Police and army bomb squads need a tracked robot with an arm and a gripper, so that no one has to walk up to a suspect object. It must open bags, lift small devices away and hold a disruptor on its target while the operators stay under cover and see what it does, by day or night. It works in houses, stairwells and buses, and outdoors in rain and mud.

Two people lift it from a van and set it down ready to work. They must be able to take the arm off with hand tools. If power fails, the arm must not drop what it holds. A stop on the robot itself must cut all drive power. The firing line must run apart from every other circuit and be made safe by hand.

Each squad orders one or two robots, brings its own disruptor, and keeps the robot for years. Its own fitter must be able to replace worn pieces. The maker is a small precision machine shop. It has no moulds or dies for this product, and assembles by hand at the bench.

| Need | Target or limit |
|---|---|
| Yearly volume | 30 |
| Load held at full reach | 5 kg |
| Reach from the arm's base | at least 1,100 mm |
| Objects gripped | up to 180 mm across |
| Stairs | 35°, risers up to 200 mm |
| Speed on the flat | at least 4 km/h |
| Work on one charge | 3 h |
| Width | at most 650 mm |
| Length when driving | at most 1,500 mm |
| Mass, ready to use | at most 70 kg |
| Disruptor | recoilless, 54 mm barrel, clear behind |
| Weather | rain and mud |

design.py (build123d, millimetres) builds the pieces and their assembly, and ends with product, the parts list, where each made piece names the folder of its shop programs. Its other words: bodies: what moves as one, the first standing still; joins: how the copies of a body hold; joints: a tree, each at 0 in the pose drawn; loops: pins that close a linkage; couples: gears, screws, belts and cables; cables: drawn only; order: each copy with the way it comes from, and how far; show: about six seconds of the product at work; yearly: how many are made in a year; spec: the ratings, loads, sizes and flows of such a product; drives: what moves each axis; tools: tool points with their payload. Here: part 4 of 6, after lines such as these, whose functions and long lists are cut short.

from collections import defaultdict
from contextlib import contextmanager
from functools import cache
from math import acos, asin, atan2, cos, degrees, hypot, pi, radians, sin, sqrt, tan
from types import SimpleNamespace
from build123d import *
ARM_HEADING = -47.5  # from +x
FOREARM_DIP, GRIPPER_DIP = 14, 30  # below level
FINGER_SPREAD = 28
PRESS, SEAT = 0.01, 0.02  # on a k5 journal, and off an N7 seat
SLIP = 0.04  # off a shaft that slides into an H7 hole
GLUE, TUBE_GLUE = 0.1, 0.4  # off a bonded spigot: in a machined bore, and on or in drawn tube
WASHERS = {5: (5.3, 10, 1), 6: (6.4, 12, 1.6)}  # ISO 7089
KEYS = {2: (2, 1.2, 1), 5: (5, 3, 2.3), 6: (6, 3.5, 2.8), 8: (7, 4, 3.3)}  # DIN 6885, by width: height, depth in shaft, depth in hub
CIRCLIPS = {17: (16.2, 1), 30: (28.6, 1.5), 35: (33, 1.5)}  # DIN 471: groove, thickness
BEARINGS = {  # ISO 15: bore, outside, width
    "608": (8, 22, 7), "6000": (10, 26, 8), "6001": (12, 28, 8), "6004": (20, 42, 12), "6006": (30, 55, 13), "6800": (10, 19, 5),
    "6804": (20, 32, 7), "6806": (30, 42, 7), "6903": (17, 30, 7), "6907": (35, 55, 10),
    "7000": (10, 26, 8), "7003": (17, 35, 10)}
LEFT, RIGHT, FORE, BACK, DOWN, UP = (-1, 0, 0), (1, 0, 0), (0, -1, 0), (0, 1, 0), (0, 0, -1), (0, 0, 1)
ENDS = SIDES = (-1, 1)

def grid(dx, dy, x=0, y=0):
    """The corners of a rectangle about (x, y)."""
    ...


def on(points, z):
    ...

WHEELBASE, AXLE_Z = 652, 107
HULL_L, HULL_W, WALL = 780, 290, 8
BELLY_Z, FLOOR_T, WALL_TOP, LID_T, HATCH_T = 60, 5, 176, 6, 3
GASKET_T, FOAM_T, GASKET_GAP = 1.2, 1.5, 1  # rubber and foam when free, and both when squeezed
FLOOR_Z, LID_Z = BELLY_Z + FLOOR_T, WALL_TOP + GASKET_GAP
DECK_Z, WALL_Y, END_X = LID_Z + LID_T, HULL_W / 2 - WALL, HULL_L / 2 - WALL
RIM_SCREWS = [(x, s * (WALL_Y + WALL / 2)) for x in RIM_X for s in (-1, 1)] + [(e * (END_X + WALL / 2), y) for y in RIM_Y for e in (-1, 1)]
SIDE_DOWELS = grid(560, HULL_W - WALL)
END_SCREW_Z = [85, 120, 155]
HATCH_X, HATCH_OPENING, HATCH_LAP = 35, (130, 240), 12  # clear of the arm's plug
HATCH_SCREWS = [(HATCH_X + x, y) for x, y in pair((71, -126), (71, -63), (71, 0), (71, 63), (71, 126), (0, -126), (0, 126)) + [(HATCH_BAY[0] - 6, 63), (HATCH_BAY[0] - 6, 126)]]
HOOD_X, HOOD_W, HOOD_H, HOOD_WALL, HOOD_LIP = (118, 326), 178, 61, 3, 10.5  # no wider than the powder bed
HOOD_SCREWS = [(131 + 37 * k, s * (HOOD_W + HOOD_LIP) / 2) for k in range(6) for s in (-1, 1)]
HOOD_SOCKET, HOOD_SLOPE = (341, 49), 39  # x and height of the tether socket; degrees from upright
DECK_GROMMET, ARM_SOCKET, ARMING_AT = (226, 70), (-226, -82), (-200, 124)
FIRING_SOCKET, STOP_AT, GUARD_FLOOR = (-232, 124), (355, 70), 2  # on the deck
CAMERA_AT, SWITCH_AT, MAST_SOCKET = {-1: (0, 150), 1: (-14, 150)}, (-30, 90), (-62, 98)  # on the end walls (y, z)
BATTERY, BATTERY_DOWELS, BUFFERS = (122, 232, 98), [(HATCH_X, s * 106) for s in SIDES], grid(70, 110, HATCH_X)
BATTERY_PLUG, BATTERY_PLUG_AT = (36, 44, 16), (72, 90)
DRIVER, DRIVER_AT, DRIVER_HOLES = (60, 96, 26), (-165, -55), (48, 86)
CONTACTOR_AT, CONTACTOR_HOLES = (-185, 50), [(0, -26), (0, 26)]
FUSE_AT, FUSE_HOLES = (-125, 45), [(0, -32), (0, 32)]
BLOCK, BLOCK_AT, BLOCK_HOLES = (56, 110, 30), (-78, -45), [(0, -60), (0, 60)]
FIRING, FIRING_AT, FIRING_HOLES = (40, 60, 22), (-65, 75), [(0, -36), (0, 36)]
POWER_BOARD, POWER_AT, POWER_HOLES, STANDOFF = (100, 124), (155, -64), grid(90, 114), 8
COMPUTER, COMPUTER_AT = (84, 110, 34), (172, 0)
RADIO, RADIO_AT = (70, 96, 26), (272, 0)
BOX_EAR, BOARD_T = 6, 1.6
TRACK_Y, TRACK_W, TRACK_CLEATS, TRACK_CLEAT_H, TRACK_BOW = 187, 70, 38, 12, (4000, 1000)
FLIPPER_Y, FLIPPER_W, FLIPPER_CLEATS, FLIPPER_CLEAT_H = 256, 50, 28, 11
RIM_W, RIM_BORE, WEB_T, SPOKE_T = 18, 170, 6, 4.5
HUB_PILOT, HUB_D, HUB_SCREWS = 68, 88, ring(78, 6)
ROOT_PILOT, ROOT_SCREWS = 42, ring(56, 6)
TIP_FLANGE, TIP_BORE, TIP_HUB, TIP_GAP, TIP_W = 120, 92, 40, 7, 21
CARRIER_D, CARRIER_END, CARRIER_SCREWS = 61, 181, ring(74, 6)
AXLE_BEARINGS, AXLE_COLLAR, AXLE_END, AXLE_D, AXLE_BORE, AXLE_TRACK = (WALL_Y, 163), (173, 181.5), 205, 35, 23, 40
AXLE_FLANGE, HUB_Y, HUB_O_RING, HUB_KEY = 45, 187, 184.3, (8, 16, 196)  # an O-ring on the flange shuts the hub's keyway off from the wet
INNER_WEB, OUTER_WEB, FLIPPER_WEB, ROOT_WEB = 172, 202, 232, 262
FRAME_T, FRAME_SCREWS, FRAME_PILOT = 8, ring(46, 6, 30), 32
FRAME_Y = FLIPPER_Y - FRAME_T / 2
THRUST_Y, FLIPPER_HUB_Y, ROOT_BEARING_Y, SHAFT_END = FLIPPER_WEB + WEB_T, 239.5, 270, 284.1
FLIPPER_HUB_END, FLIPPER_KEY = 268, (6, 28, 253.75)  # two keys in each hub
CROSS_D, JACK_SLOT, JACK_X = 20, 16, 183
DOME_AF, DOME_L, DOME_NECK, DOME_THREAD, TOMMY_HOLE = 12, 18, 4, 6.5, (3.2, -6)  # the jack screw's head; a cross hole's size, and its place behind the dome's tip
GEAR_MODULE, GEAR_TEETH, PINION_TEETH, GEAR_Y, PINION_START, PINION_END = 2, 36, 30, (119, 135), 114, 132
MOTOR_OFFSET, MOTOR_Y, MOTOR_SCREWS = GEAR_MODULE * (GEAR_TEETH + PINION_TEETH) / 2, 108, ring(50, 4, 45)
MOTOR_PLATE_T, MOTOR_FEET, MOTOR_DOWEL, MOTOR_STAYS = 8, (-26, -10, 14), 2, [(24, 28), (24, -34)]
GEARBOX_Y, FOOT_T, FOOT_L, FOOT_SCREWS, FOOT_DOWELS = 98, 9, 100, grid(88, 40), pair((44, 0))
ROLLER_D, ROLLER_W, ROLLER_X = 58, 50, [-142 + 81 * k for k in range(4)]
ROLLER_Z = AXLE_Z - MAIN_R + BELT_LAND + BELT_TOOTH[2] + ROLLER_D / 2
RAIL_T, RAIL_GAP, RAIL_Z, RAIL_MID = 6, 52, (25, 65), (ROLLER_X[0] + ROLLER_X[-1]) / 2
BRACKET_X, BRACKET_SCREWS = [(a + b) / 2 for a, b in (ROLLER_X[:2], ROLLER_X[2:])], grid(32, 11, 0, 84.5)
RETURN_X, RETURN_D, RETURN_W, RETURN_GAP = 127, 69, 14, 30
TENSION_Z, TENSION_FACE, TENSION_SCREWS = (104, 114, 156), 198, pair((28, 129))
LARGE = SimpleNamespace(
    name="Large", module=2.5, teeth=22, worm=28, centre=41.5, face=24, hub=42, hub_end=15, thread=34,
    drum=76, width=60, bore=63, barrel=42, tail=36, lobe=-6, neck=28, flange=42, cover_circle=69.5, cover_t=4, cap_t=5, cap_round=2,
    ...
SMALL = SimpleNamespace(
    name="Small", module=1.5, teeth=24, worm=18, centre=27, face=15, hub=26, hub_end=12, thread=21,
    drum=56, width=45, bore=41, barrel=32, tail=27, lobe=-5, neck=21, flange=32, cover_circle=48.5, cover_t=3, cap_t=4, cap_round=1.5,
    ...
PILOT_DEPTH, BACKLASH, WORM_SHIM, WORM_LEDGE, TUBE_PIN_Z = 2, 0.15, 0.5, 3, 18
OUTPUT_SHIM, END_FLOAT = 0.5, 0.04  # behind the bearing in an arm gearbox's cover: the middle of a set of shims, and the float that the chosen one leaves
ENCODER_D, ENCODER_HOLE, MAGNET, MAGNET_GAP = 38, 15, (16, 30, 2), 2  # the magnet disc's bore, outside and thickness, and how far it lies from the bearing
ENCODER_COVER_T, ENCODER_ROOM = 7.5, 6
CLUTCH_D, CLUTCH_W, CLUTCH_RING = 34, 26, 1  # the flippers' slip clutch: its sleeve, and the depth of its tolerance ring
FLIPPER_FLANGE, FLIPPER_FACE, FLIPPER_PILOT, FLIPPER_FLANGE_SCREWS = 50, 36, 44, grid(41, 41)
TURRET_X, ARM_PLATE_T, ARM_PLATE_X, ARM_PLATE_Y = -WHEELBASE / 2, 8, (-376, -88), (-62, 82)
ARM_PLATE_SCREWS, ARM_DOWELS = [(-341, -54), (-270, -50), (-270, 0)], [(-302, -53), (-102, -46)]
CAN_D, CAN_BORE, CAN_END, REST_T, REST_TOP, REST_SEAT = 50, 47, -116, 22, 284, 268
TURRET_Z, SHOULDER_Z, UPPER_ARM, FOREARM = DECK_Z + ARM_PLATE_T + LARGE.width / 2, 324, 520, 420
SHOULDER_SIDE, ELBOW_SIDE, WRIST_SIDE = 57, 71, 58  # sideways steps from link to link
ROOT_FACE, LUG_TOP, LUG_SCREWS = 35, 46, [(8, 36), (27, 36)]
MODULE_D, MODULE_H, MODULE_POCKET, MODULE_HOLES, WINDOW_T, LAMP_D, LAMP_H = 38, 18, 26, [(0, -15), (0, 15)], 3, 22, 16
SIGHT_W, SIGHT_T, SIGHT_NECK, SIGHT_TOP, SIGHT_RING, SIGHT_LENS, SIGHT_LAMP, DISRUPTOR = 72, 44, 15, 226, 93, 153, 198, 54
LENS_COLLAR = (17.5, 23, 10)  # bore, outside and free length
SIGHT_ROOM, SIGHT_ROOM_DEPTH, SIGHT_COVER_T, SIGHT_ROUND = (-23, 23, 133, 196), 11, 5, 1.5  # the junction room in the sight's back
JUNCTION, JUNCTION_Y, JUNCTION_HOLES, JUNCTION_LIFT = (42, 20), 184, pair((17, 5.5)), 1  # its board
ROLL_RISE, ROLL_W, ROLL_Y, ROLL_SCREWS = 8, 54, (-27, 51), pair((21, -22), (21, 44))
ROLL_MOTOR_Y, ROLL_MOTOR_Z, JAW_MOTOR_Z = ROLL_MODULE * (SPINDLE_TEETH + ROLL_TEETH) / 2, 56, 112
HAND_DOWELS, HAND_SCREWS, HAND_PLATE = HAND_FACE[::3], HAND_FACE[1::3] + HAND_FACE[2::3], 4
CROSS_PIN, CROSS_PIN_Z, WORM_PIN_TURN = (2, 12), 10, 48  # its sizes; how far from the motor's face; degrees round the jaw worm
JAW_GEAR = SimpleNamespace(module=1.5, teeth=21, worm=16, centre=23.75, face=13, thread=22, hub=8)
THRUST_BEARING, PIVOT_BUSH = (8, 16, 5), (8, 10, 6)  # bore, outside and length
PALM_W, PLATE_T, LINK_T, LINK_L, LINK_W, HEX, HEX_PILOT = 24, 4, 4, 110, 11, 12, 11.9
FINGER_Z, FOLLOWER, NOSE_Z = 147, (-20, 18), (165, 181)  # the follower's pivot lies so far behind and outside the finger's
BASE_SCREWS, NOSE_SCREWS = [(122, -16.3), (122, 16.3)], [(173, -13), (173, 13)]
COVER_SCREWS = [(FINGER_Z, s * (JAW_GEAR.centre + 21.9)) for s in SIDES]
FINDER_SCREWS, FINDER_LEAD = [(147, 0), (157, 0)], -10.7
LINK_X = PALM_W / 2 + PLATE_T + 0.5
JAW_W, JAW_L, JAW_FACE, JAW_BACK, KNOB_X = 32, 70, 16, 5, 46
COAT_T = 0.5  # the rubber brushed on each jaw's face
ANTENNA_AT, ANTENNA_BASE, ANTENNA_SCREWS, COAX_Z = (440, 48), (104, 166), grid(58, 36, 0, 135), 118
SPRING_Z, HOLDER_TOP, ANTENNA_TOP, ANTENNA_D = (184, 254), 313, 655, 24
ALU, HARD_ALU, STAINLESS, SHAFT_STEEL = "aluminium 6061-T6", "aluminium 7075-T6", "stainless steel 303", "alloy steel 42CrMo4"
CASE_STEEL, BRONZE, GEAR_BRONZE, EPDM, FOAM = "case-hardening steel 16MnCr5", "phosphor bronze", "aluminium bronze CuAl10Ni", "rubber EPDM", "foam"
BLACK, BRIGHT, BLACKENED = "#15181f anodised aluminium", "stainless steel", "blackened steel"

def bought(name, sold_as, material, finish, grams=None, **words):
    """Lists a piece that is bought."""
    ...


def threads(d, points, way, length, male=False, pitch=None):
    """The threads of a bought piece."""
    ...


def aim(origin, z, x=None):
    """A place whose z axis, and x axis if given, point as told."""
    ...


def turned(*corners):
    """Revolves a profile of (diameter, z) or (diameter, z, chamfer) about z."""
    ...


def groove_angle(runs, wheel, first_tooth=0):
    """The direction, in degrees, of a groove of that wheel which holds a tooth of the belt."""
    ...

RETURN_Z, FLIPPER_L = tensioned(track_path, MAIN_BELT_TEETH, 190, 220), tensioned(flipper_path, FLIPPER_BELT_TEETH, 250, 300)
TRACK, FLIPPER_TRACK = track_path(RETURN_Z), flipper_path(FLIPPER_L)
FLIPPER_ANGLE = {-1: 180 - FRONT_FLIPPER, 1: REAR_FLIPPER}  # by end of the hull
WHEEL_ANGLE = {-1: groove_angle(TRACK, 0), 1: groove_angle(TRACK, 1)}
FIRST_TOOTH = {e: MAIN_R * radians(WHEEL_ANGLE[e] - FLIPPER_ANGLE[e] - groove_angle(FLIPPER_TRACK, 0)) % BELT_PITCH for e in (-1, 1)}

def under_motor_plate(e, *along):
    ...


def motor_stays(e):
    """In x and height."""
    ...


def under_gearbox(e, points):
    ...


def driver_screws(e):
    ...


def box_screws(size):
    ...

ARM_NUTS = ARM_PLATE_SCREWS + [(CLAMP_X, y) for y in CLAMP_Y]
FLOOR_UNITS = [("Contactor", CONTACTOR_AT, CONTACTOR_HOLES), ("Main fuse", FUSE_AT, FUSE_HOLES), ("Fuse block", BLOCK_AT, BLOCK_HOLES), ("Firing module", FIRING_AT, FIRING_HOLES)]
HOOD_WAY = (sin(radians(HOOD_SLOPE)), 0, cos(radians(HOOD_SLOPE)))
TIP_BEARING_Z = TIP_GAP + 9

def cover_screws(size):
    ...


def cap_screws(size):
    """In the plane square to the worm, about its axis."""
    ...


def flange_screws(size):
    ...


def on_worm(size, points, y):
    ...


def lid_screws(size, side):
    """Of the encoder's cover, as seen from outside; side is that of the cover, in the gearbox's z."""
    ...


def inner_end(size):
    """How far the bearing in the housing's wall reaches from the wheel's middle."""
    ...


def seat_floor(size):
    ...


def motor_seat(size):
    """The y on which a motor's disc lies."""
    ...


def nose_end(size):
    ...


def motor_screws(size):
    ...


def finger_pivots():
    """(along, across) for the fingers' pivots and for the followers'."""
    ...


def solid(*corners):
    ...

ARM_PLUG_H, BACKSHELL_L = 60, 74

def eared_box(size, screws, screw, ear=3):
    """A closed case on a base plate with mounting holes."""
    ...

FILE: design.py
@bought("Track driver", "brushless servo driver 24 V 25 A, 40 A peak, brake output, CAN", "aluminium", "blue anodised aluminium", 180)
def make_track_driver():
    return eared_box(DRIVER, grid(*DRIVER_HOLES), 3)


@bought("Contactor", "sealed DC contactor 100 A, coil 24 V 3 W", "PBT-GF30", "black plastic", 190)
def make_contactor():
    return eared_box((38, 40, 48), CONTACTOR_HOLES, 4)


@bought("Main fuse", "bolt-down fuse 100 A 58 V in its holder", "PBT-GF30", "black plastic", 55)
def make_main_fuse():
    return eared_box((24, 52, 26), FUSE_HOLES, 4)


@bought("Fuse block", "blade fuse block, nine separate ways and a negative bus; fuses 2 x 40 A, 20 A, 2 x 15 A, 2 x 5 A, 2 A, and 10 A with a blocking diode", "PBT-GF30", "black plastic", 160)
def make_fuse_block():
    return eared_box(BLOCK, BLOCK_HOLES, 4)


@bought("Firing module", "isolated capacitor firing module for disruptor cartridges, 24 V, separate arm and fire commands by CAN, output shorted while safe", "aluminium", "aluminium", 70)
def make_firing_module():
    return eared_box(FIRING, FIRING_HOLES, 4)


@bought("Computer", "fanless robot computer with inertial sensor, CAN, and a switch for Ethernet and single-pair Ethernet, 12 V 15 W", "aluminium", "aluminium", 330)
def make_computer():
    return eared_box(COMPUTER, box_screws(COMPUTER), 3)


@bought("Radio", "IP mesh radio 2.4 GHz, 12 V 8 W", "aluminium", "aluminium", 190)
def make_radio():
    return eared_box(RADIO, box_screws(RADIO), 3)


@bought("Antenna spring", "antenna shock mount with coil spring, 20 mm spigot and N-type socket", "steel", "#1b1f26 paint", 520, threads=threads(16, [(0, 0, HOLDER_TOP)], DOWN, 14, pitch=1.058))
def make_antenna_spring():
    (low, high), top = SPRING_Z, ANTENNA_BASE[1]
    with BuildPart() as mount:
        turned((8, top - 34), (20 - SLIP, top - 34, 0.8), (20 - SLIP, top), (34, top), (38, low - 4), (46, low - 3), (46, low + 3), (24, low + 3), (24, high - 3), (46, high - 3), (46, high + 2), (33, high + 4),
               (33, high + 14), (36, high + 15), (36, HOLDER_TOP - 20), (38, HOLDER_TOP - 20), (38, HOLDER_TOP, 1), (16, HOLDER_TOP), (16, HOLDER_TOP - 14), (8, HOLDER_TOP - 14))
        coil = Edge.make_helix(12, high - low - 4, 22.4, (0, 0, low + 2))
        add(Solid.sweep(Face(Wire.make_circle(4.5, Plane(coil @ 0, z_dir=coil % 0))), Wire([coil]), is_frenet=True))
    return mount.part


@bought("Antenna", "glass fibre rod antenna 2.4 GHz, 50 ohm, N-type plug", "PBT-GF30", "#b9cbdc plastic", 170, threads=threads(16, [(0, 0, HOLDER_TOP)], DOWN, 12, male=True, pitch=1.058))
def make_antenna():
    cap = ANTENNA_TOP - 28
    return solid((0, HOLDER_TOP - 12), (16, HOLDER_TOP - 12), (16, HOLDER_TOP), (30, HOLDER_TOP), (30, HOLDER_TOP + 4, 1), (ANTENNA_D, HOLDER_TOP + 4), (ANTENNA_D, cap),
                 (ANTENNA_D + 2, cap), (ANTENNA_D + 2, ANTENNA_TOP, 2), (0, ANTENNA_TOP))


# ================================================================ Layout: where each copy sits, what it moves with, and when it is fitted
places, bodies = defaultdict(list), defaultdict(list, hull=[])
joins, joints, couples, drives, loops, cameras, steps = [], [], [], [], [], [], [[]]
WORLD, FLIP = Location(), Rot(180, 0, 0)
NUTS = {"Socket nut": (20, 24, 4), "Nut M5": (5, 8, 4.7), "Thin nut M6": (6, 10, 3), "Nut M10": (10, 16, 8.4), "Long nut M10": (10, 17, 30)}
bought("Socket nut", "lock nut DIN 46320 M20x1.5", "brass", "nickel", 6, threads=threads(20, [(0, 0, 0)], UP, 4))
bought("Nut M5", "ISO4032 M5", STAINLESS, BRIGHT)
bought("Thin nut M6", "ISO4035 M6", STAINLESS, BRIGHT)
bought("Nut M10", "ISO4032 M10", STAINLESS, BLACKENED)
bought("Long nut M10", "coupling nut DIN 6334 M10x30", STAINLESS, BRIGHT, 40, threads=threads(10, [(0, 0, 0)], UP, 30))


def point(frame, at=(0, 0, 0)):
    return [round(v, 4) for v in (frame * Pos(*at)).position]


def direction(frame, way=UP):
    return [round(v, 6) for v in (frame * Pos(*way)).position - frame.position]


def copy_of(piece, body, spot):
    places[piece].append(spot)
    bodies[body].append(name := f"{piece}-{len(places[piece])}")
    return name


def step(names, frame, way=UP, travel=None, **words):
    """way: where the copies come from, in the frame's axes."""
    steps[-1].append({"put": names, **({"from": direction(frame, way), "travel": travel or 60} if steps[-1] and "in_place" not in words else {}), **words})


def put(piece, body, *spots, way=UP, travel=None, **words):
    names = [copy_of(piece, body, spot) for spot in spots]
    step(names, spots[0], way, travel, **words)
    return names[0] if len(names) == 1 else names


@contextmanager
def aside(name, frame, way=UP, travel=None):
    """What is put inside is built on the bench, and then fitted as one."""
    steps.append([])
    yield
    group = {"group": name, "steps": steps.pop()}
    first = not any("put" in s for s in steps[-1])
    steps[-1] += [group, {"put": ["@" + name], **({} if first else {"from": direction(frame, way), "travel": travel or 100})}]


def join(a, b, how):
    joins.append([a, b, how])


def screws(kind, d, length, body, frame, points, way=DOWN, finish=BRIGHT):
    """Screws that go into the points along way."""
    name = f"{kind} screw M{d}x{length}"
    bought(name, {"Cap": "ISO4762", "Button": "ISO7380", "Sunk": "ISO10642", "Set": "ISO4026"}[kind] + f" M{d}x{length}", STAINLESS, finish)
    return put(name, body, *[frame * aim(p, -Vector(way)) for p in points], travel=length + 4)


def plain_ring(kind, sizes, sold_as=None, material=STAINLESS, finish=BRIGHT):
    name = f"{kind} " + "x".join(f"{v:g}" for v in sizes)
    bought(name, sold_as or name.lower(), material, finish)
    return name


def end_screw(d, length, body, spot, washer=None):
    """A washer on the place, and a button screw through it into a shaft's end."""
    sizes = washer or WASHERS[d]
    put(plain_ring("Washer", sizes, None if washer else f"ISO7089 M{d}"), body, spot, travel=10)
    screws("Button", d, length, body, spot, [(0, 0, sizes[2])])


def bearing(code, inner_body, outer_body, spot, way=UP, shaft=None, seat=None):
    """shaft, seat: what a ring is pressed on or into; the other rings slide on, and are shut in endwise."""
    bore, outside, width = BEARINGS[code]
    both_pressed = code in ("6806", "6903", "6907")  # these have the greater clearance C3
    listed = not both_pressed and code not in ("6006", "7000", "7003")
    sold_as = f"BEARING {code}" if listed else f"sealed {'angular contact ' * (code[0] == '7')}ball bearing {code}{' C3' * both_pressed}, {bore} x {outside} x {width}"
    rings = []
    for part, body in (("inner", inner_body), ("outer", outer_body)):
        bought(f"Bearing {code} {part}", sold_as, "bearing steel 100Cr6", "steel")
        rings.append(copy_of(f"Bearing {code} {part}", body, spot))
    step(rings, spot, way)
    for ring_copy, mate in zip(rings, (shaft, seat)):
        if mate:
            join(ring_copy, mate, "press")
    return rings


def seal(sizes, body, spot, seat, way=UP):
    name = plain_ring("Seal", sizes, ("shaft seal DIN 3760 A " if sizes[2] > 4 else "thin lip seal G ") + " x ".join(map(str, sizes)), "rubber NBR", "black rubber")
    join(put(name, body, spot, way=way), seat, "press")


def bush(bore, hole_d, length, body, spot, wall):
    """Lines a cable's hole"""
    name = plain_ring("Bush", (bore, hole_d + 0.1, length), f"rubber cable bush for a {hole_d} mm hole", EPDM, "black rubber")
    join(put(name, body, spot, in_place="opened"), wall, "press")


def key(width, length, shaft, z, body, frame):
    name = f"Key {width}x{KEYS[width][0]}x{length}"
    bought(name, f"parallel key DIN 6885 A {width} x {KEYS[width][0]} x {length}", "steel C45", "steel")
    put(name, body, frame * Pos(shaft / 2 - KEYS[width][1], 0, z), way=RIGHT, travel=12)


def circlip(shaft, body, spot, shaft_copy):
    bought(f"Circlip {shaft}", f"external circlip DIN 471 {shaft} x {CIRCLIPS[shaft][1]}", "spring steel", BLACKENED, flexible=True)
    join(put(f"Circlip {shaft}", body, spot, way=DOWN, travel=20), shaft_copy, "snap")


def dowels(d, length, body, frame, points, way, tight_in):
    """Dowels that are driven into the points along way."""
    bought(name := f"Dowel {d}x{length}", f"ISO2338 {d}x{length}", "steel", "steel")
    names = put(name, body, *[frame * aim(p, way) for p in points], way=DOWN, travel=length + 4)
    for dowel in names if len(points) > 1 else [names]:
        join(dowel, tight_in, "press")


def set_shim(sizes, body, spot, play, **words):
    """A shim that is chosen when the stack under it has been measured."""
    put(plain_ring("Shim", sizes, f"shim ring {sizes[0]:g} x {sizes[1]:g}, from a set in steps of 0.05, chosen for {play}"), body, spot, **words)


def hinge(name, parent, frame, axis=UP, span=None, moves=None):
    joints.append({"name": name, "type": "hinge", "on": parent, "moves": moves or name, "at": point(frame), "axis": direction(frame, axis), **({"range": list(span)} if span else {})})


def couple(follows, drive, between, ratio=None, **words):
    couples.append({"follows": follows, "drive": drive, "between": between, **({"ratio": ratio} if ratio else {}), **words})


def drive(joint, by, rated, peak, speed, brake=False):
    drives.append({"joint": joint, "by": by, "rated": rated, "peak": peak, "speed": speed, "brake": brake})


def gearmotor(cases, shaft, body, rotor, spot, way=DOWN, travel=None):
    """Puts a bought gearmotor in; gives its fixed and its turning part."""
    names = [copy_of(case, body, spot) for case in cases] + [copy_of(shaft, rotor[0], spot * Rot(0, 0, rotor[1]))]
    step(names, spot, way, travel)
    return [names[0], names[-1]]


def turn_between(frame, other):
    """Degrees about the frame's z from its x axis to the other's."""
    x, y, _ = direction(frame.inverse() * other, RIGHT)
    return degrees(atan2(y, x))


def worm_spot(size, frame, wheel):
    """Where the worm of a gearbox lies, turned so that it meshes with the wheel."""
    return frame * aim((size.centre, 0, 0), BACK, LEFT) * Rot(0, 0, -size.teeth * turn_between(frame, wheel))


def o_ring(bore, body, spot):
    """Seals a spigot in a bore."""
    name = f"O-ring {bore - 3}x1.5"
    bought(name, f"ORING {bore - 3}x1.5", "rubber NBR", "black rubber")
    put(name, body, spot, in_place="opened")


def far_worm_bearing(size, name, body, spot):
    """Goes in before the wheel, which it could not pass."""
    return bearing(size.worm_bearing, name + " worm", body, spot * Pos(0, 0, size.worm_seat), DOWN)[0]


def worm_and_cap(size, name, body, frame, spot, far):
    """The worm is screwed in through the wheel's teeth, and a shim sets its two bearings."""
    rotor, (_, outside, width), m = name + " worm", BEARINGS[size.worm_bearing], size.cap_screw[0]
    with aside(rotor, spot, DOWN, 80):
        screw = put(f"{size.name} worm", rotor, spot)
        bearing(size.worm_bearing, rotor, body, spot * Pos(0, 0, -size.worm_seat - width), DOWN, screw)
    steps[-1][-1].update(lead=pi * size.module, at=point(spot))
    join(far, screw, "press")
    set_shim((outside - 6, outside - 0.1, WORM_SHIM), body, spot * Pos(0, 0, -size.worm_seat - width - WORM_SHIM), "0.02 of play", way=DOWN)
    put(f"{size.name} worm cap", body, frame * aim((size.centre, -size.tail, 0), FORE, RIGHT))
    screws("Button", m, 4 * m - 4 + 2 * (m == 3), body, frame, on_worm(size, cap_screws(size), -size.tail - size.cap_t), BACK)
    hinge(rotor, body, spot)
    return screw


def motor_face(size, frame, side=-1):
    return frame * aim((size.centre, size.flange - PILOT_DEPTH, 0), FORE, (-side, 0, 0))


def mounted_motor(size, name, body, face, spot, motor, plate, thick):
    """A gearmotor is screwed to its plate on the bench; gives the plate and the motor's two parts."""
    with aside(name + " motor", face, DOWN, 40):
        mount = put(plate, body, face)
        by = gearmotor([motor + " gearhead", motor + " motor"], motor + " motor shaft", body, (name + " worm", turn_between(face, spot)), face)
        screws("Sunk", size.motor_screw[0], 12 if size is LARGE else 10, body, face, on(motor_screws(size), thick))
    return mount, by


def encoder_side(frame, shaft):
    """The side in a gearbox's z that lies away from its output."""
    return round(direction(frame.inverse() * shaft, DOWN)[2])


def arm_gearbox(size, name, body, shaft_body, frame, shaft, rating, motor, kind=None):
    """A whole arm gearbox with its tube flange, which it gives. The shaft's place has the output on +z; the joint's axis points the same way."""
    side, w, end, spot = encoder_side(frame, shaft), size.width / 2, inner_end(size), worm_spot(size, frame, shaft)
    out, (bore, outside, _), seat = frame * (FLIP if side > 0 else WORLD), BEARINGS[size.bearing], motor_seat(size)
    housing = put(f"{kind or size.name} housing", body, frame)
    far = far_worm_bearing(size, name, body, spot)
    with aside(name + " shaft", shaft, UP, 70):
        rod = put(f"{size.name} joint shaft", shaft_body, shaft)
        for turn in (0, 180):
            key(*size.wheel_key[:2], bore, size.wheel_key[2], shaft_body, shaft * Rot(0, 0, turn))
        wheel = put(f"{size.name} worm wheel", shaft_body, shaft, travel=size.shaft_end + 20)
        join(wheel, rod, "press")
        put(plain_ring("Shim", (bore, bore + 4, size.seat - size.hub_end)), shaft_body, shaft * Pos(0, 0, size.hub_end), travel=size.shaft_end)
        bearing(size.inner_bearing, shaft_body, body, out * Pos(0, 0, -end), DOWN, rod)
    bearing(size.bearing, shaft_body, body, out * Pos(0, 0, size.seat), UP, rod)
    set_shim((outside - 5, outside - 0.1, OUTPUT_SHIM), body, out * Pos(0, 0, seat_floor(size)), f"{END_FLOAT} of end float")
    with aside(name + " output cover", out, UP, size.shaft_end):
        lid = put(f"{size.name} output cover", body, out)
        o_ring(size.bore, body, out * Pos(0, 0, w - 3))
        seal(size.seal, body, out * Pos(0, 0, w + size.cover_t - size.seal[2]), lid)
    screws("Button", 3, 10 if size is LARGE else 8, body, out, on(cover_screws(size), w + size.cover_t))
    screw = worm_and_cap(size, name, body, frame, spot, far)
    dowels(size.dowel[0], 10, body, frame, [(size.centre, seat + 5, -side * size.dowel[1])], FORE, housing)
    _, by = mounted_motor(size, name, body, motor_face(size, frame, side), spot, motor, f"{size.name} motor disc", size.flange - PILOT_DEPTH - seat)
    flange = put(f"{size.name} tube flange", body, flange_of(size, frame), travel=180)
    bolt_flange(size, body, flange_of(size, frame))
    join(put("Magnet", shaft_body, shaft * Pos(0, 0, -end - MAGNET_GAP - MAGNET[2]), way=DOWN, travel=20), rod, "glue")
    join(put("Encoder board", body, out * Pos(0, 0, GLUE - w) * Rot(0, 0, 180), way=DOWN, travel=20), housing, "glue")
    if size is LARGE:
        join(put("Shaft liner", shaft_body, shaft, way=DOWN, travel=130), rod, "press")
        join(put("Window bush", shaft_body, shaft, way=LEFT, travel=15), rod, "glue")
    else:
        length = size.shaft_end - nose_end(size) + 1.5
        liner = plain_ring("Liner", (size.hollow - 1, size.hollow + SEAT, length), f"PTFE tube {size.hollow - 1} x {size.hollow}, {length:g} long", "PTFE", "white plastic")
        join(put(liner, shaft_body, shaft * Pos(0, 0, nose_end(size) - 1), way=DOWN, travel=90), rod, "press")
    back = out * FLIP * Pos(0, 0, w)
    put(f"{kind or size.name} encoder cover", body, back, travel=20)
    screws("Sunk", 3, 12, body, back, on(lid_screws(size, side), ENCODER_COVER_T))
    if size is SMALL:
        put(plain_ring("Spacer", (17.1, 23, 5), "bronze spacer ring 17 x 23 x 5", BRONZE, "bronze"), shaft_body, shaft * Pos(0, 0, WRIST_SIDE - ROLL_W / 2 - 5), travel=30)
    for s in size.hub_keys:
        key(*size.hub_key[:2], size.shaft, size.hub_key[2], shaft_body, shaft * Rot(0, 0, 90 - 90 * s))
    couple(name + " worm", name, [screw, wheel], size.teeth * side * (1 if shaft_body == JOINT_BODY[name] else -1))
    drive(name, by, *rating, brake=True)
    return flange


def flange_of(size, frame):
    return frame * aim((size.centre, size.flange, 0), BACK, RIGHT)


def bolt_flange(size, body, spot):
    """Before its tube is bonded on."""
    screws("Cap", size.flange_screw[0], 14 if size is LARGE else 12, body, spot, on(flange_screws(size), size.flange_t))


JOINT_BODY = {"turret": "column", "shoulder": "upper arm", "elbow": "forearm", "wrist": "wrist"}


# ---------------------------------------------------------------- Hull and drives
END_NAME, SIDE_NAME = {-1: "front", 1: "rear"}, {-1: "left", 1: "right"}
FLOOR, DECK = Pos(0, 0, FLOOR_Z), Pos(0, 0, DECK_Z)


def corner(e, s, angle=0):
    """On an axle: z runs outward on side s, x lies at the angle above the hull's +x."""
    return aim((e * WHEELBASE / 2, 0, AXLE_Z), (0, s, 0), (cos(radians(angle)), 0, sin(radians(angle))))


def side_frame(s, y):
    """x along the hull, y up, z toward the viewer; its z = 0 lies at y on side s."""
    return aim((0, s * y, 0), FORE, RIGHT)


def end_frame(e):
    return aim((e * END_X, 0, 0), (e, 0, 0), (0, e, 0))


def wheel_body(e, s):
    return f"{SIDE_NAME[s]} track" if e == s else f"{SIDE_NAME[s]} idler"


def flipper_gearbox_frame(e):
    return aim((e * WHEELBASE / 2, -e * GEARBOX_Y, AXLE_Z), (0, -e, 0), UP)


def flipper_gearbox(e):
    name, frame, shaft = f"{END_NAME[e]} flippers", flipper_gearbox_frame(e), corner(e, -e, FLIPPER_ANGLE[e])
    hub, w, face = shaft * Pos(0, 0, GEARBOX_Y), LARGE.width / 2, motor_face(LARGE, frame)
    spot, top = worm_spot(LARGE, frame, hub), w + LARGE.cover_t
    with aside(name + " gearbox", WORLD):
        housing = put("Flipper housing", "hull", frame)
        far = far_worm_bearing(LARGE, name, "hull", spot)
        with aside(name + " shaft", shaft, UP, 2 * SHAFT_END):
            rod = put("Cross shaft", name, shaft)
            for turn in (0, 180):
                key(6, 25, CROSS_D, GEARBOX_Y, name, shaft * Rot(0, 0, turn))
            with aside(name + " clutch", hub, UP, SHAFT_END):
                sleeve = put("Clutch sleeve", name, hub)
                grip = plain_ring("Tolerance ring", (CLUTCH_D - PRESS, CLUTCH_D + 2 * CLUTCH_RING + PRESS, LARGE.face), "tolerance ring 34 x 36 x 24, slipping at 170 N m", "stainless spring steel 301")
                join(grip := put(grip, name, hub * Pos(0, 0, -LARGE.face / 2)), sleeve, "press")
                join(wheel := put("Flipper worm wheel", name, hub), grip, "press")
            for s in SIDES:
                side = hub * (WORLD if s > 0 else FLIP)
                put(plain_ring("Washer", (CROSS_D, 40, 2)), name, side * Pos(0, 0, CLUTCH_W / 2), travel=SHAFT_END - s * GEARBOX_Y)
                put(plain_ring("Shim", (CROSS_D, 26, LARGE.seat - CLUTCH_W // 2 - 2)), name, side * Pos(0, 0, CLUTCH_W / 2 + 2), travel=SHAFT_END - s * GEARBOX_Y)
        for s, out in ((1, frame), (-1, frame * FLIP)):
            with aside(f"{name} cover {s + 2}", out, UP, SHAFT_END - s * GEARBOX_Y):
                lid = put("Flipper cover", "hull", out)
                o_ring(LARGE.bore, "hull", out * Pos(0, 0, w - 3))
                bearing("6004", name, "hull", out * Pos(0, 0, LARGE.seat), DOWN, None, lid)
                seal((CROSS_D, 32, 5), "hull", out * Pos(0, 0, top - 5), lid)
        screws("Button", 3, 10, "hull", frame, on(cover_screws(LARGE), top))
        screws("Button", 3, 10, "hull", frame * FLIP, on(cover_screws(LARGE)[0::3] + cover_screws(LARGE)[2::3], top))
        screw = worm_and_cap(LARGE, name, "hull", frame, spot, far)
        _, by = mounted_motor(LARGE, name, "hull", face, spot, "Flipper", "Flipper motor flange", LARGE.flange - PILOT_DEPTH - motor_seat(LARGE) - 0.2)
        screws("Cap", 4, 10, "hull", face, on(FLIPPER_FLANGE_SCREWS, 0), UP)
        reader = frame * FLIP * Pos(0, 0, top)
        parts = [copy_of("Flipper encoder", "hull", reader), copy_of("Flipper encoder hub", name, reader)]
        step(parts, reader, UP, SHAFT_END + GEARBOX_Y)
        join(parts[1], rod, "glue")
        screws("Button", 3, 12, "hull", reader, on(cover_screws(LARGE)[1::3], 2))
    dowels(5, 12, "hull", WORLD, on(under_gearbox(e, FOOT_DOWELS), BELLY_Z), UP, housing)
    screws("Button", 5, 14, "hull", WORLD, on(under_gearbox(e, FOOT_SCREWS), BELLY_Z), UP)
    hinge(name, "hull", hub)
    couple(name + " worm", name, [screw, wheel], -LARGE.teeth)
    drive(name, by, 110, 150, 20, brake=True)


def track_motor_frame(e):
    return aim((e * (WHEELBASE / 2 - MOTOR_OFFSET), e * MOTOR_Y, AXLE_Z), (0, e, 0), (-e, 0, 0))

def track_motor(e):
    """The left track is driven at the front, the right one at the rear."""
    rotor, face = f"{SIDE_NAME[e]} track motor", track_motor_frame(e)
    wheel = corner(e, e, WHEEL_ANGLE[e])
    lag = -turn_between(face, wheel) * GEAR_TEETH / PINION_TEETH + 180 / PINION_TEETH
    shaft = face * Pos(0, 0, -MOTOR_Y) * Rot(0, 0, lag)
    with aside(rotor, WORLD):
        plate = put("Motor plate", "hull", face)
        with aside(rotor + " and key", face, DOWN, 60):
            by = gearmotor(["Track gearhead", "Track motor"], "Track motor shaft", "hull", (rotor, lag), face)
            key(5, 16, 14, (PINION_START + PINION_END) / 2 - 0.1, rotor, shaft)
        screws("Sunk", 5, 16, "hull", face, on(MOTOR_SCREWS, MOTOR_PLATE_T))
        pinion = put("Track pinion", rotor, shaft)
        end_screw(5, 10, rotor, shaft * Pos(0, 0, PINION_END), (5.3, 20, 1.2))
    dowels(4, 12, "hull", WORLD, on(under_motor_plate(e, MOTOR_DOWEL), BELLY_Z), UP, plate)
    screws("Button", 5, 14, "hull", WORLD, on(under_motor_plate(e, *MOTOR_FEET), BELLY_Z), UP)
    hinge(rotor, "hull", face, (0, 0, e))
    drive(wheel_body(e, e), by, 25, 40, 780, brake=True)
    return pinion


def hull_side(s, pinion):
    """A side plate with its two carriers and hollow axles."""
    plate = side_frame(s, WALL_Y if s < 0 else HULL_W / 2)
    with aside(SIDE_NAME[s] + " side", WORLD, (0, s, 0), 200):
        wall = put(SIDE_NAME[s].capitalize() + " side plate", "hull", plate)
        for e in ENDS:
            body, fixed, spin = wheel_body(e, s), corner(e, s), corner(e, s, WHEEL_ANGLE[e])
            with aside(body + " carrier", fixed, UP, 70):  # a tube through the empty inboard seat backs the outboard bearing as the axle goes in
                carrier = put("Carrier", "hull", fixed)
                outboard, _ = bearing("6907", body, "hull", fixed * Pos(0, 0, AXLE_BEARINGS[1]), UP, None, carrier)
                seal((AXLE_TRACK, 55, 7), "hull", fixed * Pos(0, 0, CARRIER_END - 7), carrier)
                axle = put("Drive axle" if e == s else "Idler axle", body, spin, travel=90)
                join(outboard, axle, "press")
                bearing("6907", body, "hull", fixed * Pos(0, 0, AXLE_BEARINGS[0]), DOWN, axle, carrier)  # by a flat ring, on both its rings at once
                o_ring(AXLE_FLANGE, body, spin * Pos(0, 0, HUB_O_RING))
            screws("Sunk", 4, 12, "hull", fixed, on(CARRIER_SCREWS, HULL_W / 2 + 5))
            if e == s:
                put(plain_ring("Shim", (AXLE_D, 41, WALL_Y - GEAR_Y[1])), body, spin * Pos(0, 0, GEAR_Y[1]), way=DOWN)
                key(8, 14, AXLE_D, sum(GEAR_Y) / 2, body, spin)
                gear = put("Axle gear", body, spin, way=DOWN)
                couple(body + " motor", body, [pinion, gear], -GEAR_TEETH / PINION_TEETH)
            circlip(AXLE_D, body, spin * Pos(0, 0, (GEAR_Y[0] if e == s else WALL_Y) - CIRCLIPS[AXLE_D][1]), axle)
            hinge(body, "hull", fixed * Pos(0, 0, TRACK_Y), (0, 0, s))
    dowels(4, 12, "hull", WORLD, [(x, y, BELLY_Z) for x, y in SIDE_DOWELS if s * y > 0], UP, wall)
    stay = plain_ring("Spacer", (4.3, 8, WALL_Y - MOTOR_Y - MOTOR_PLATE_T), None, ALU, "aluminium")
    put(stay, "hull", *[aim((x, s * WALL_Y, z), (0, -s, 0), (-s, 0, 0)) for x, z in motor_stays(s)], way=RIGHT, travel=20)
    screws("Button", 4, 35, "hull", WORLD, [(x, s * HULL_W / 2, z) for x, z in motor_stays(s)], (0, -s, 0))


def inner_wheel(e, s):
    """The hub with its inner sprocket, which it gives."""
    body, spin = wheel_body(e, s), corner(e, s, WHEEL_ANGLE[e])
    key(*HUB_KEY[:2], AXLE_D, HUB_KEY[2], body, spin)
    with aside(f"{END_NAME[e]} {SIDE_NAME[s]} wheel", spin, UP, 140):
        put("Wheel hub", body, spin)
        inner = put("Sprocket", body, spin * Pos(0, 0, INNER_WEB) * FLIP)
        screws("Cap", 5, 16, body, spin, on(HUB_SCREWS, INNER_WEB - WEB_T), UP)
        screws("Set", 6, 16, body, spin, [(0, AXLE_D / 2 + 16, HUB_KEY[2])], FORE)
    return inner


def outer_wheel(e, s):
    """Goes on after the belt, whose guide ribs it shuts in; gives the flipper's sprocket."""
    body, spin = wheel_body(e, s), corner(e, s, WHEEL_ANGLE[e])
    put("Sprocket", body, spin * Pos(0, 0, OUTER_WEB), travel=90)
    with aside(f"{END_NAME[e]} {SIDE_NAME[s]} hub cap", spin, UP, 90):
        cap = put("Hub cap", body, spin)
        join(put(plain_ring("Needle bearing", (CROSS_D + 0.04, 26, 16), "drawn cup needle bearing HK2016", "bearing steel 100Cr6", "steel"), body, spin * Pos(0, 0, THRUST_Y - 21)), cap, "press")
        seal((CROSS_D, 26, 4), body, spin * Pos(0, 0, THRUST_Y - 4.5), cap)
    outer = put("Sprocket", body, spin * Pos(0, 0, FLIPPER_WEB))
    screws("Cap", 5, 45, body, spin, on(HUB_SCREWS, THRUST_Y))
    return outer


def rollers(s):
    """The rails with their road rollers, and the return rollers; gives the name of each body with a roller of it."""
    side, riders, mid = SIDE_NAME[s], [], side_frame(s, TRACK_Y)
    across = lambda x, z, y: aim((x, s * y, z), (0, s, 0), (-s, 0, 0))
    block, top = across(RETURN_X, 0, HULL_W / 2), across(RETURN_X, RETURN_Z, TRACK_Y)
    put("Tension block", "hull", block)
    screws("Cap", 6, 50, "hull", block, on(TENSION_SCREWS, TENSION_FACE - HULL_W / 2 - 11))
    upright = Pos(RETURN_X, s * TRACK_Y, 0)
    with aside(side + " return rollers", WORLD, UP, 130):
        put("Eye bolt", "hull", upright * Pos(0, 0, RETURN_Z))
        put("Long nut M10", "hull", upright * Pos(0, 0, TENSION_Z[1]), way=DOWN)
        put("Return axle", "hull", top)
        for k, end in enumerate((top, top * FLIP)):
            body, spot, seat = f"{side} return roller {k + 1}", end * Pos(0, 0, RETURN_GAP / 2), RETURN_W - BEARINGS["6000"][2]
            put(plain_ring("Spacer", (10.1, 14, RETURN_GAP / 2 + seat - 6)), "hull", end * Pos(0, 0, 6))
            roller = put("Return roller", body, spot)
            bearing("6000", "hull", body, spot * Pos(0, 0, seat), UP, None, roller)
            end_screw(5, 10, "hull", spot * Pos(0, 0, RETURN_W), (5.3, 15, 1.2))
            hinge(body, "hull", spot, (0, 0, s * (1 - 2 * k)))
            riders.append((body, roller))
    put("Nut M10", "hull", upright * Pos(0, 0, TENSION_Z[0]) * FLIP, travel=40)
    with aside(side + " rails", WORLD, (0, s, 0)):
        put("Rail bracket", "hull", *[across(x, 0, HULL_W / 2) for x in BRACKET_X])
        put("Rail", "hull", mid * Pos(0, 0, RAIL_GAP / 2 if s > 0 else -RAIL_GAP / 2 - RAIL_T), way=FORE)
        screws("Cap", 6, 16, "hull", WORLD, [(x, s * (TRACK_Y - RAIL_GAP / 2 - RAIL_T), ROLLER_Z) for x in BRACKET_X], (0, s, 0))
        for k, x in enumerate(ROLLER_X):
            body, spot = f"{side} road roller {k + 1}", across(x, ROLLER_Z, TRACK_Y)
            with aside(body, spot):
                roller = put("Road roller", body, spot)
                put("Roller axle", "hull", spot)
                for end in (spot, spot * FLIP):
                    bearing("608", "hull", body, end * Pos(0, 0, ROLLER_W / 2 - BEARINGS["608"][2]), UP, None, roller)
                    put(plain_ring("Shim", (8, 12, (RAIL_GAP - ROLLER_W) / 2)), "hull", end * Pos(0, 0, ROLLER_W / 2), travel=12)
            hinge(body, "hull", spot, (0, 0, s))
            riders.append((body, roller))
        put("Rail", "hull", mid * Pos(0, 0, RAIL_GAP / 2 if s < 0 else -RAIL_GAP / 2 - RAIL_T), way=(0, 0, -s))
        screws("Cap", 6, 16, "hull", WORLD, [(x, s * (TRACK_Y + RAIL_GAP / 2 + RAIL_T), ROLLER_Z) for x in BRACKET_X], (0, -s, 0))
        for x in ROLLER_X:
            end_screw(5, 10, "hull", across(x, ROLLER_Z, TRACK_Y + RAIL_GAP / 2 + RAIL_T), (5.3, 16, 1.2))
            screws("Button", 5, 10, "hull", WORLD, [(x, s * (TRACK_Y - RAIL_GAP / 2 - RAIL_T), ROLLER_Z)], (0, s, 0))
    screws("Button", 4, 14, "hull", WORLD, [(x + u, s * (HULL_W / 2 + WALL), z) for x in BRACKET_X for u, z in BRACKET_SCREWS], (0, -s, 0))
    return riders


def flipper(e, s, sprocket):
    body, name, frame = f"{END_NAME[e]} flippers", f"{END_NAME[e]} {SIDE_NAME[s]}", corner(e, s, FLIPPER_ANGLE[e])
    tip, flat = frame * Pos(FLIPPER_L, 0, FLIPPER_Y), aim((e * WHEELBASE / 2, s * FLIPPER_Y, AXLE_Z), FORE, direction(frame, RIGHT))
    put(plain_ring("Thrust washer", (CROSS_D + 0.2, 38, FLIPPER_HUB_Y - THRUST_Y - 0.1), "thrust washer PTFE composite 20 x 38 x 1.4", BRONZE, "bronze"), body, frame * Pos(0, 0, THRUST_Y + 0.1))
    for turn in (0, 180):
        key(*FLIPPER_KEY[:2], CROSS_D, FLIPPER_KEY[2], body, frame * Rot(0, 0, turn))
    wheels = []
    with aside(name + " flipper", frame):
        put("Flipper frame", body, frame * Pos(0, 0, FRAME_Y))
        put("Flipper hub", body, frame, way=DOWN)
        screws("Sunk", 5, 18, body, frame, on(FRAME_SCREWS, FRAME_Y + FRAME_T))
        jack = frame * aim((JACK_X, 0, FLIPPER_Y), LEFT, UP)
        with aside(name + " tip axle", tip, RIGHT, 120):
            put("Tip axle", body, tip)
            put("Jack screw", body, jack * Pos(0, 0, DOME_THREAD - DOME_L - 0.5))
            put("Thin nut M6", body, jack * Pos(0, 0, -DOME_L - NUTS["Thin nut M6"][2]))
            put("Dome nut", body, jack)
        for k, end in enumerate((tip, tip * FLIP)):
            wheel_name = f"{name} tip wheel {k + 1}"
            groove = FLIPPER_ANGLE[e] + groove_angle(FLIPPER_TRACK, 1, FIRST_TOOTH[e])
            spot = end * Pos(0, 0, TIP_GAP) * Rot(0, 0, turn_between(end, corner(e, s, groove)))
            wheel = put("Tip wheel", wheel_name, spot)
            bearing("6001", body, wheel_name, end * Pos(0, 0, TIP_BEARING_Z), UP, None, wheel)
            end_screw(6, 10, body, end * Pos(0, 0, TIP_BEARING_Z + BEARINGS["6001"][2]), (6.4, 16, 1.6))
            hinge(wheel_name, body, end, (0, 0, s * (1 - 2 * k)))
            wheels.append((wheel_name, wheel))
    set_shim((CROSS_D, 24, ROOT_BEARING_Y - FLIPPER_HUB_END), body, frame * Pos(0, 0, FLIPPER_HUB_END), "0.2 of end float")
    root, spin, width = name + " root wheel", corner(e, s, WHEEL_ANGLE[e]), BEARINGS["6804"][2]
    with aside(root, frame):
        wheel = put("Root wheel", root, spin * Pos(0, 0, ROOT_WEB))
        hub = put("Root hub", root, spin)
        screws("Sunk", 4, 12, root, spin, on(ROOT_SCREWS, ROOT_WEB), UP)
        for k in (0, 1):
            bearing("6804", body, root, frame * Pos(0, 0, ROOT_BEARING_Y + k * width), UP, None, hub)
    put(plain_ring("Washer", (6.4, 24, 3)), body, frame * Pos(0, 0, SHAFT_END), travel=10)
    screws("Cap", 6, 16, body, frame, [(0, 0, SHAFT_END + 3)])
    hinge(root, body, frame * Pos(0, 0, ROOT_WEB), (0, 0, s))
    belt = put(END_NAME[e].capitalize() + " belt", body, flat, in_place="wound")  # endless: it goes on with the jack screw run back
    for follower, copy in wheels + [(root, wheel)]:
        flipper_wheels.append((follower, copy, wheel_body(e, s), sprocket, belt))


flipper_wheels = []
dowels(6, 14, "hull", WORLD, on(BATTERY_DOWELS, BELLY_Z), UP, put("Floor", "hull", Pos(0, 0, BELLY_Z)))
for e in ENDS:
    put("Track driver", "hull", FLOOR * Pos(-e * DRIVER_AT[0], -e * DRIVER_AT[1]))
    screws("Cap", 3, 8, "hull", FLOOR, on(driver_screws(e), 3))
for piece, at, holes in FLOOR_UNITS:
    put(piece, "hull", FLOOR * Pos(*at))
    screws("Cap", 4, 8, "hull", FLOOR * Pos(*at), on(holes, 3))
POWER = FLOOR * Pos(*POWER_AT)
put(plain_ring("Spacer", (3.2, 6, STANDOFF), "nylon spacer 3.2 x 6 x 8", "PA6", "white plastic"), "hull", *[POWER * Pos(*p) for p in POWER_HOLES])
put("Power board", "hull", POWER * Pos(0, 0, STANDOFF))
screws("Cap", 3, 14, "hull", POWER, on(POWER_HOLES, STANDOFF + BOARD_T))
for e in ENDS:
    flipper_gearbox(e)
PINIONS = {e: track_motor(e) for e in ENDS}
for s in SIDES:
    hull_side(s, PINIONS[s])
for e in ENDS:
    put(END_NAME[e].capitalize() + " wall", "hull", end_frame(e))
    put("Drive camera", "hull", end_frame(e) * Pos(*CAMERA_AT[e], WALL))
for s in SIDES:
    screws("Button", 4, 16, "hull", WORLD, [(e * (END_X + WALL / 2), s * HULL_W / 2, z) for e in ENDS for z in END_SCREW_Z], (0, -s, 0))
screws("Button", 4, 12, "hull", WORLD, on(RIM_SCREWS, BELLY_Z), UP)
REAR = end_frame(1) * Pos(0, 0, WALL)
for piece, at in (("Main switch", SWITCH_AT), ("Wall plug", MAST_SOCKET)):
    put(piece, "hull", REAR * Pos(*at))
put("Camera gland", "hull", end_frame(1) * Pos(ANTENNA_AT[1], COAX_Z) * FLIP, travel=15)

# ---------------------------------------------------------------- Running gear
for s in SIDES:
    sprockets = {e: inner_wheel(e, s) for e in ENDS}
    riders = rollers(s)
    belt = put("Main belt", "hull", side_frame(s, TRACK_Y), in_place="wound")  # endless: it slides on from the side with the return rollers run down
    for follower, copy in [(wheel_body(-s, s), sprockets[-s])] + riders:
        couple(follower, wheel_body(s, s), [copy, sprockets[s]], belt=belt)
    for e in ENDS:
        flipper(e, s, outer_wheel(e, s))
for follower, copy, driver, sprocket, belt in flipper_wheels:
    couple(follower, driver, [copy, sprocket], belt=belt)

# ---------------------------------------------------------------- Deck
SQUEEZE, FOAM_SQUEEZE = (GASKET_T - GASKET_GAP) / 2, (FOAM_T - GASKET_GAP) / 2
put("Lid gasket", "hull", Pos(0, 0, WALL_TOP - SQUEEZE))
with aside("lid", WORLD):
    lid = put("Lid", "hull", Pos(0, 0, LID_Z))
    for nut in put("Clinch nut", "hull", *[Pos(x, y, LID_Z) * FLIP for x, y in ARM_NUTS]):
        join(nut, lid, "press")
    dowels(6, 14, "hull", WORLD, on(ARM_DOWELS, LID_Z), UP, lid)
    put("Deck grommet", "hull", Pos(*DECK_GROMMET, LID_Z), in_place="opened")
    put("Arming plug", "hull", DECK * Pos(*ARMING_AT))
    put("Firing socket", "hull", DECK * Pos(*FIRING_SOCKET))
    put("Stop guard", "hull", DECK * Pos(*STOP_AT))
    put("Stop button", "hull", DECK * Pos(*STOP_AT, GUARD_FLOOR))
    plug = DECK * Pos(*ARM_SOCKET)
    step([copy_of("Arm plug", "hull", plug), copy_of("Arm backshell", "hull", plug * aim((16, 0, ARM_PLUG_H - 15), RIGHT))], plug)
screws("Button", 4, 14, "hull", DECK, on(RIM_SCREWS, 0))
put("Battery", "hull", FLOOR * Pos(HATCH_X, 0), travel=140)
PACK_TOP = FLOOR * Pos(0, 0, BATTERY[2])
put("Battery plug", "hull", PACK_TOP * Pos(*BATTERY_PLUG_AT))
put("Hatch gasket", "hull", DECK * Pos(0, 0, -FOAM_SQUEEZE))
with aside("hatch", DECK):  # its buffers hold the battery down on its dowels
    hatch = put("Hatch", "hull", DECK * Pos(0, 0, GASKET_GAP))
    buffer = plain_ring("Buffer", (8, 20, DECK_Z + GASKET_GAP - FLOOR_Z - BATTERY[2] + 0.3), "hollow rubber buffer 20 mm, self-adhesive", EPDM, "black rubber")
    for pad in put(buffer, "hull", *[DECK * Pos(x, y, GASKET_GAP) * FLIP for x, y in BUFFERS]):
        join(pad, hatch, "glue")
screws("Button", 4, 10, "hull", DECK, on(HATCH_SCREWS, GASKET_GAP + HATCH_T))
for piece, at, size in (("Computer", COMPUTER_AT, COMPUTER), ("Radio", RADIO_AT, RADIO)):
    put(piece, "hull", DECK * Pos(*at))
    screws("Cap", 3, 8, "hull", DECK * Pos(*at), on(box_screws(size), 3))
put("Hood gasket", "hull", DECK * Pos(0, 0, -FOAM_SQUEEZE))
HOOD = DECK * Pos(0, 0, GASKET_GAP)
TETHER = HOOD * aim((HOOD_SOCKET[0], 0, HOOD_SOCKET[1]), HOOD_WAY, BACK)
with aside("hood", HOOD, UP, 70):
    put("Hood", "hull", HOOD * Rot(0, 90, 0))
    put("Tether socket", "hull", TETHER)
    put("Socket nut", "hull", TETHER * Pos(0, 0, -HOOD_WALL) * FLIP, travel=15)
screws("Button", 4, 10, "hull", HOOD, on(HOOD_SCREWS, 4))

# ---------------------------------------------------------------- Arm. Its frames have x forward along the link, y to the left, z up
ARM = Pos(TURRET_X, 0, 0) * Rot(0, 0, ARM_HEADING)
TURRET_BOX, TURRET_SHAFT = aim((TURRET_X, 0, TURRET_Z), DOWN, BACK), ARM * aim((0, 0, TURRET_Z), UP, BACK)
COLUMN = ARM * Pos(0, 0, SHOULDER_Z)
SHOULDER_BOX, SHOULDER_SHAFT = COLUMN * aim((0, -SHOULDER_SIDE, 0), BACK, LEFT), COLUMN * aim((0, -SHOULDER_SIDE, 0), BACK, UP)
ELBOW = COLUMN * Pos(-2 * LARGE.centre, -SHOULDER_SIDE, UPPER_ARM)
FOREARM_FRAME = ELBOW * Pos(0, ELBOW_SIDE, 0) * Rot(0, FOREARM_DIP, 0)
ELBOW_BOX, ELBOW_SHAFT = ELBOW * aim((0, 0, 0), BACK, RIGHT), FOREARM_FRAME * aim((0, -ELBOW_SIDE, 0), BACK, LEFT)
WRIST_BOX = FOREARM_FRAME * aim((FOREARM, 0, -SMALL.centre), FORE, UP)
HAND = FOREARM_FRAME * Pos(FOREARM, WRIST_SIDE, -SMALL.centre) * Rot(0, GRIPPER_DIP - FOREARM_DIP, 0) * aim((0, 0, ROLL_RISE), RIGHT, BACK)
WRIST_SHAFT = HAND * aim((-WRIST_SIDE, -ROLL_RISE, 0), RIGHT, BACK)
SIGHT = FOREARM_FRAME * aim((ROOT_FACE + 2 - SIGHT_T, 0, 0), RIGHT, BACK)
SIGHT_BACK = SIGHT * Rot(0, 180, 0)
JUNCTION_AT = SIGHT_BACK * Pos(0, JUNCTION_Y, JUNCTION_LIFT - SIGHT_ROOM_DEPTH)
ROOT_CAP = FOREARM_FRAME * aim((0, SMALL.tube / 2, 0), BACK, LEFT)
ROOT_FLANGE = FOREARM_FRAME * aim((ROOT_FACE, 0, 0), RIGHT, UP)
REST = aim((CAN_END, LARGE.centre, TURRET_Z), RIGHT, BACK)


def bond(size, body, pipe, flange, spot, outside=None):
    """A tube is glued to a flange, and pinned while the glue is wet; outside: the diameter at which the pins start."""
    (d, length), r = size.tube_pin, (outside or size.tube) / 2
    join(flange, pipe, "glue")
    bought(name := f"Dowel {d}x{length}", f"solid parallel pin DIN 7 {d} m6 x {length}", STAINLESS, BLACKENED)
    for s in SIDES:
        pin = put(name, body, spot * aim((s * (r - length - 0.1), 0, size.flange_t + TUBE_PIN_Z), (s, 0, 0)), travel=10)
        for wall in (flange, pipe):
            join(pin, wall, "glue")


def camera(body, spot):
    """A camera module and its ring of infrared lamps, on the floor of their pocket. A foam collar, squeezed between ring and pane, keeps the lamps' light from the lens."""
    put("Camera module", body, spot)
    put("Lamp board", body, spot * Pos(0, 0, MODULE_H))
    screws("Cap", 2.5, 25, body, spot, on(MODULE_HOLES, MODULE_H + BOARD_T))
    collar = plain_ring("Lens collar", LENS_COLLAR, "black foam light seal for an 18 mm lens barrel, 23 outside, 10 long", FOAM, "black rubber")
    put(collar, body, spot * Pos(0, 0, (MODULE_H + BOARD_T + MODULE_POCKET + GASKET_GAP - LENS_COLLAR[2]) / 2), travel=20)
    cameras.append((body, spot))


def glaze(piece, body, spot, holes):
    put(piece + " gasket", body, spot * Pos(0, 0, -FOAM_SQUEEZE))
    put(piece + " window", body, spot * Pos(0, 0, GASKET_GAP))
    screws("Cap", 2.5, 8, body, spot, on(holes, GASKET_GAP + WINDOW_T))


def finger(s):
    """The places of one finger's worm wheel, links and jaw; s is 1 above the worm and -1 below."""
    name = ("lower", "", "upper")[s + 1]
    side = HAND * aim((0, s * JAW_GEAR.centre, FINGER_Z), (-s, 0, 0), UP)  # x along the gripper, y outward
    swing, follow = side * Rot(0, 0, FINGER_SPREAD), side * Pos(*FOLLOWER) * Rot(0, 0, FINGER_SPREAD)
    jaw = side * Pos(LINK_L * cos(radians(FINGER_SPREAD)), LINK_L * sin(radians(FINGER_SPREAD)))
    return SimpleNamespace(name=name, side=side, swing=swing, follow=follow, jaw=jaw, wheel=swing * Rot(0, 0, 60 * (s < 0)))


def pivot_bush(body, spot, seat, length=PIVOT_BUSH[2]):
    bore, outside, _ = PIVOT_BUSH
    join(put(plain_ring("Bush", (bore, outside + SEAT, length), f"sintered bronze bush {bore} x {outside} x {length}", BRONZE, "bronze"), body, spot, travel=15), seat, "press")


def hand_motor(name, body, rotor, spot, travel=60):
    """Takes two dowels on the bench, goes into its plate with them, and is screwed to it; gives its fixed and its turning part."""
    with aside(name + " and dowels", spot, DOWN, travel):
        by = gearmotor(["Hand motor"], "Hand motor shaft", body, rotor, spot)
        dowels(2.5, 8, body, spot, on(HAND_DOWELS, HAND_PLATE), DOWN, by[0])
    screws("Cap", 2.5, 8, body, spot, on(HAND_SCREWS, HAND_PLATE))
    return by


def gripper():
    fingers = [finger(s) for s in (1, -1)]
    upper = fingers[0]
    worm_at = worm_spot(JAW_GEAR, upper.side * Rot(0, 0, -90), upper.wheel)
    motor = HAND * Pos(0, 0, JAW_MOTOR_Z)
    put("Gripper base", "gripper", HAND)
    by = hand_motor("jaw motor", "gripper", ("jaw worm", turn := turn_between(motor, worm_at) + WORM_PIN_TURN), motor)
    join(put("Cross pin", "jaw worm", motor * Rot(0, 0, turn) * aim((0, 0, CROSS_PIN_Z), RIGHT), travel=20), by[1], "press")
    with aside("nose", HAND):
        (bore, outside, width), (low, high) = THRUST_BEARING, NOSE_Z
        nose = put("Nose block", "gripper", HAND)
        pivot_bush("gripper", HAND * Pos(0, 0, low + width), nose)
        for web in (HAND * Pos(0, 0, low + width) * FLIP, HAND * Pos(0, 0, high - width)):
            race = lambda kind, *sizes: plain_ring(kind, (*sizes, width / 2), "thrust ball bearing F8-16M, 8 x 16 x 5, static rating 5 kN", "bearing steel 100Cr6", "steel")
            step([copy_of(race("Housing washer", bore + 0.2, outside), "gripper", web), copy_of(race("Shaft washer", bore, outside - 0.2), "jaw worm", web * Pos(0, 0, width / 2))], web)
        screw = put("Jaw worm", "jaw worm", worm_at, way=direction(worm_at.inverse() * HAND, DOWN))
        end_screw(4, 8, "jaw worm", HAND * Pos(0, 0, high + 0.1), (4.3, 15, 2))
    hinge("jaw worm", "gripper", worm_at)
    for f in fingers:
        with aside(f.name + " wheel", f.side, BACK, 60):
            f.gear = put("Finger wheel", f.name + " finger", f.wheel)
            put("Finger shaft", f.name + " finger", f.swing)
            for turn in (WORLD, FLIP):
                put("Finger bush", f.name + " finger", f.swing * turn)
        put("Gear cover", "gripper", f.side, way=BACK)
        put("Link pin", f.name + " follower", f.follow)
    for s in SIDES:
        plate = HAND * aim((s * PALM_W / 2, 0, 0), (s, 0, 0), UP)
        with aside(f"palm plate {(s + 3) // 2}", plate):
            wall = put("Palm plate", "gripper", plate)
            for pivot in finger_pivots()[1]:
                pivot_bush("gripper", plate * Pos(*pivot), wall, PLATE_T)
        if s < 0:
            bush(1.2, 2.5, PLATE_T - 0.4, "gripper", plate * Pos(FINGER_Z + 5, 0, 0.2), wall)
        screws("Cap", 4, 12, "gripper", plate, on(BASE_SCREWS, PLATE_T))
        screws("Sunk", 4, 12, "gripper", plate, on(NOSE_SCREWS, PLATE_T))
        screws("Sunk", 3, 10, "gripper", plate, on(COVER_SCREWS, PLATE_T))
    finder = HAND * aim((-PALM_W / 2 - PLATE_T, 0, 0), LEFT, UP)
    put("Range finder", "gripper", finder)
    screws("Cap", 3, 12, "gripper", finder, on(FINDER_SCREWS, 8))
    closed = degrees(asin((JAW_FACE + COAT_T + 0.2 - JAW_GEAR.centre) / LINK_L)) - FINGER_SPREAD
    wide = degrees(asin((JAW_FACE + 100 - JAW_GEAR.centre) / LINK_L)) - FINGER_SPREAD
    for f in fingers:
        crank, rocker, jaw = (f"{f.name} {part}" for part in ("finger", "follower", "jaw"))
        with aside(f.name + " links", f.swing, DOWN):
            block = put("Jaw", jaw, f.jaw)
            for pivot, turn in [(pivot, turn) for pivot in ((0, 0), FOLLOWER) for turn in (WORLD, FLIP)]:
                pivot_bush(jaw, f.jaw * Pos(*pivot) * turn * Pos(0, 0, JAW_W / 2 - PIVOT_BUSH[2]), block)
            put("Jaw knob", jaw, f.jaw * aim((KNOB_X, -JAW_BACK, 4), BACK))
            put("Link pin", crank, f.swing * Pos(LINK_L, 0, 0))
            put("Link pin", rocker, f.follow * Pos(LINK_L, 0, 0))
        steps[-1][-1].update({"from": direction(HAND)})
        for turn in (WORLD, FLIP):
            crank_at, rocker_at = [spot * turn * Pos(0, 0, LINK_X) for spot in (f.swing, f.follow)]
            put("Finger link", crank, crank_at)
            end_screw(5, 10, crank, crank_at * Pos(0, 0, LINK_T), (5.3, 16, 1.2))
            screws("Button", 4, 8, crank, crank_at, [(LINK_L, 0, LINK_T)])
            put("Follower link", rocker, rocker_at)
            screws("Button", 4, 8, rocker, rocker_at, [(0, 0, LINK_T), (LINK_L, 0, LINK_T)])
        hinge(crank, "gripper", f.swing, span=(closed, wide))
        hinge(jaw, crank, f.jaw)
        hinge(rocker, "gripper", f.follow)
        loops.append({"between": [rocker, jaw], "at": point(f.follow, (LINK_L, 0, 0)), "axis": direction(f.follow)})
    couple("jaw worm", "upper finger", [screw, upper.gear], -JAW_GEAR.teeth)
    couple("lower finger", "jaw worm", [fingers[1].gear, screw], -1 / JAW_GEAR.teeth)
    drive("upper finger", by, 33, 45, 7, brake=True)
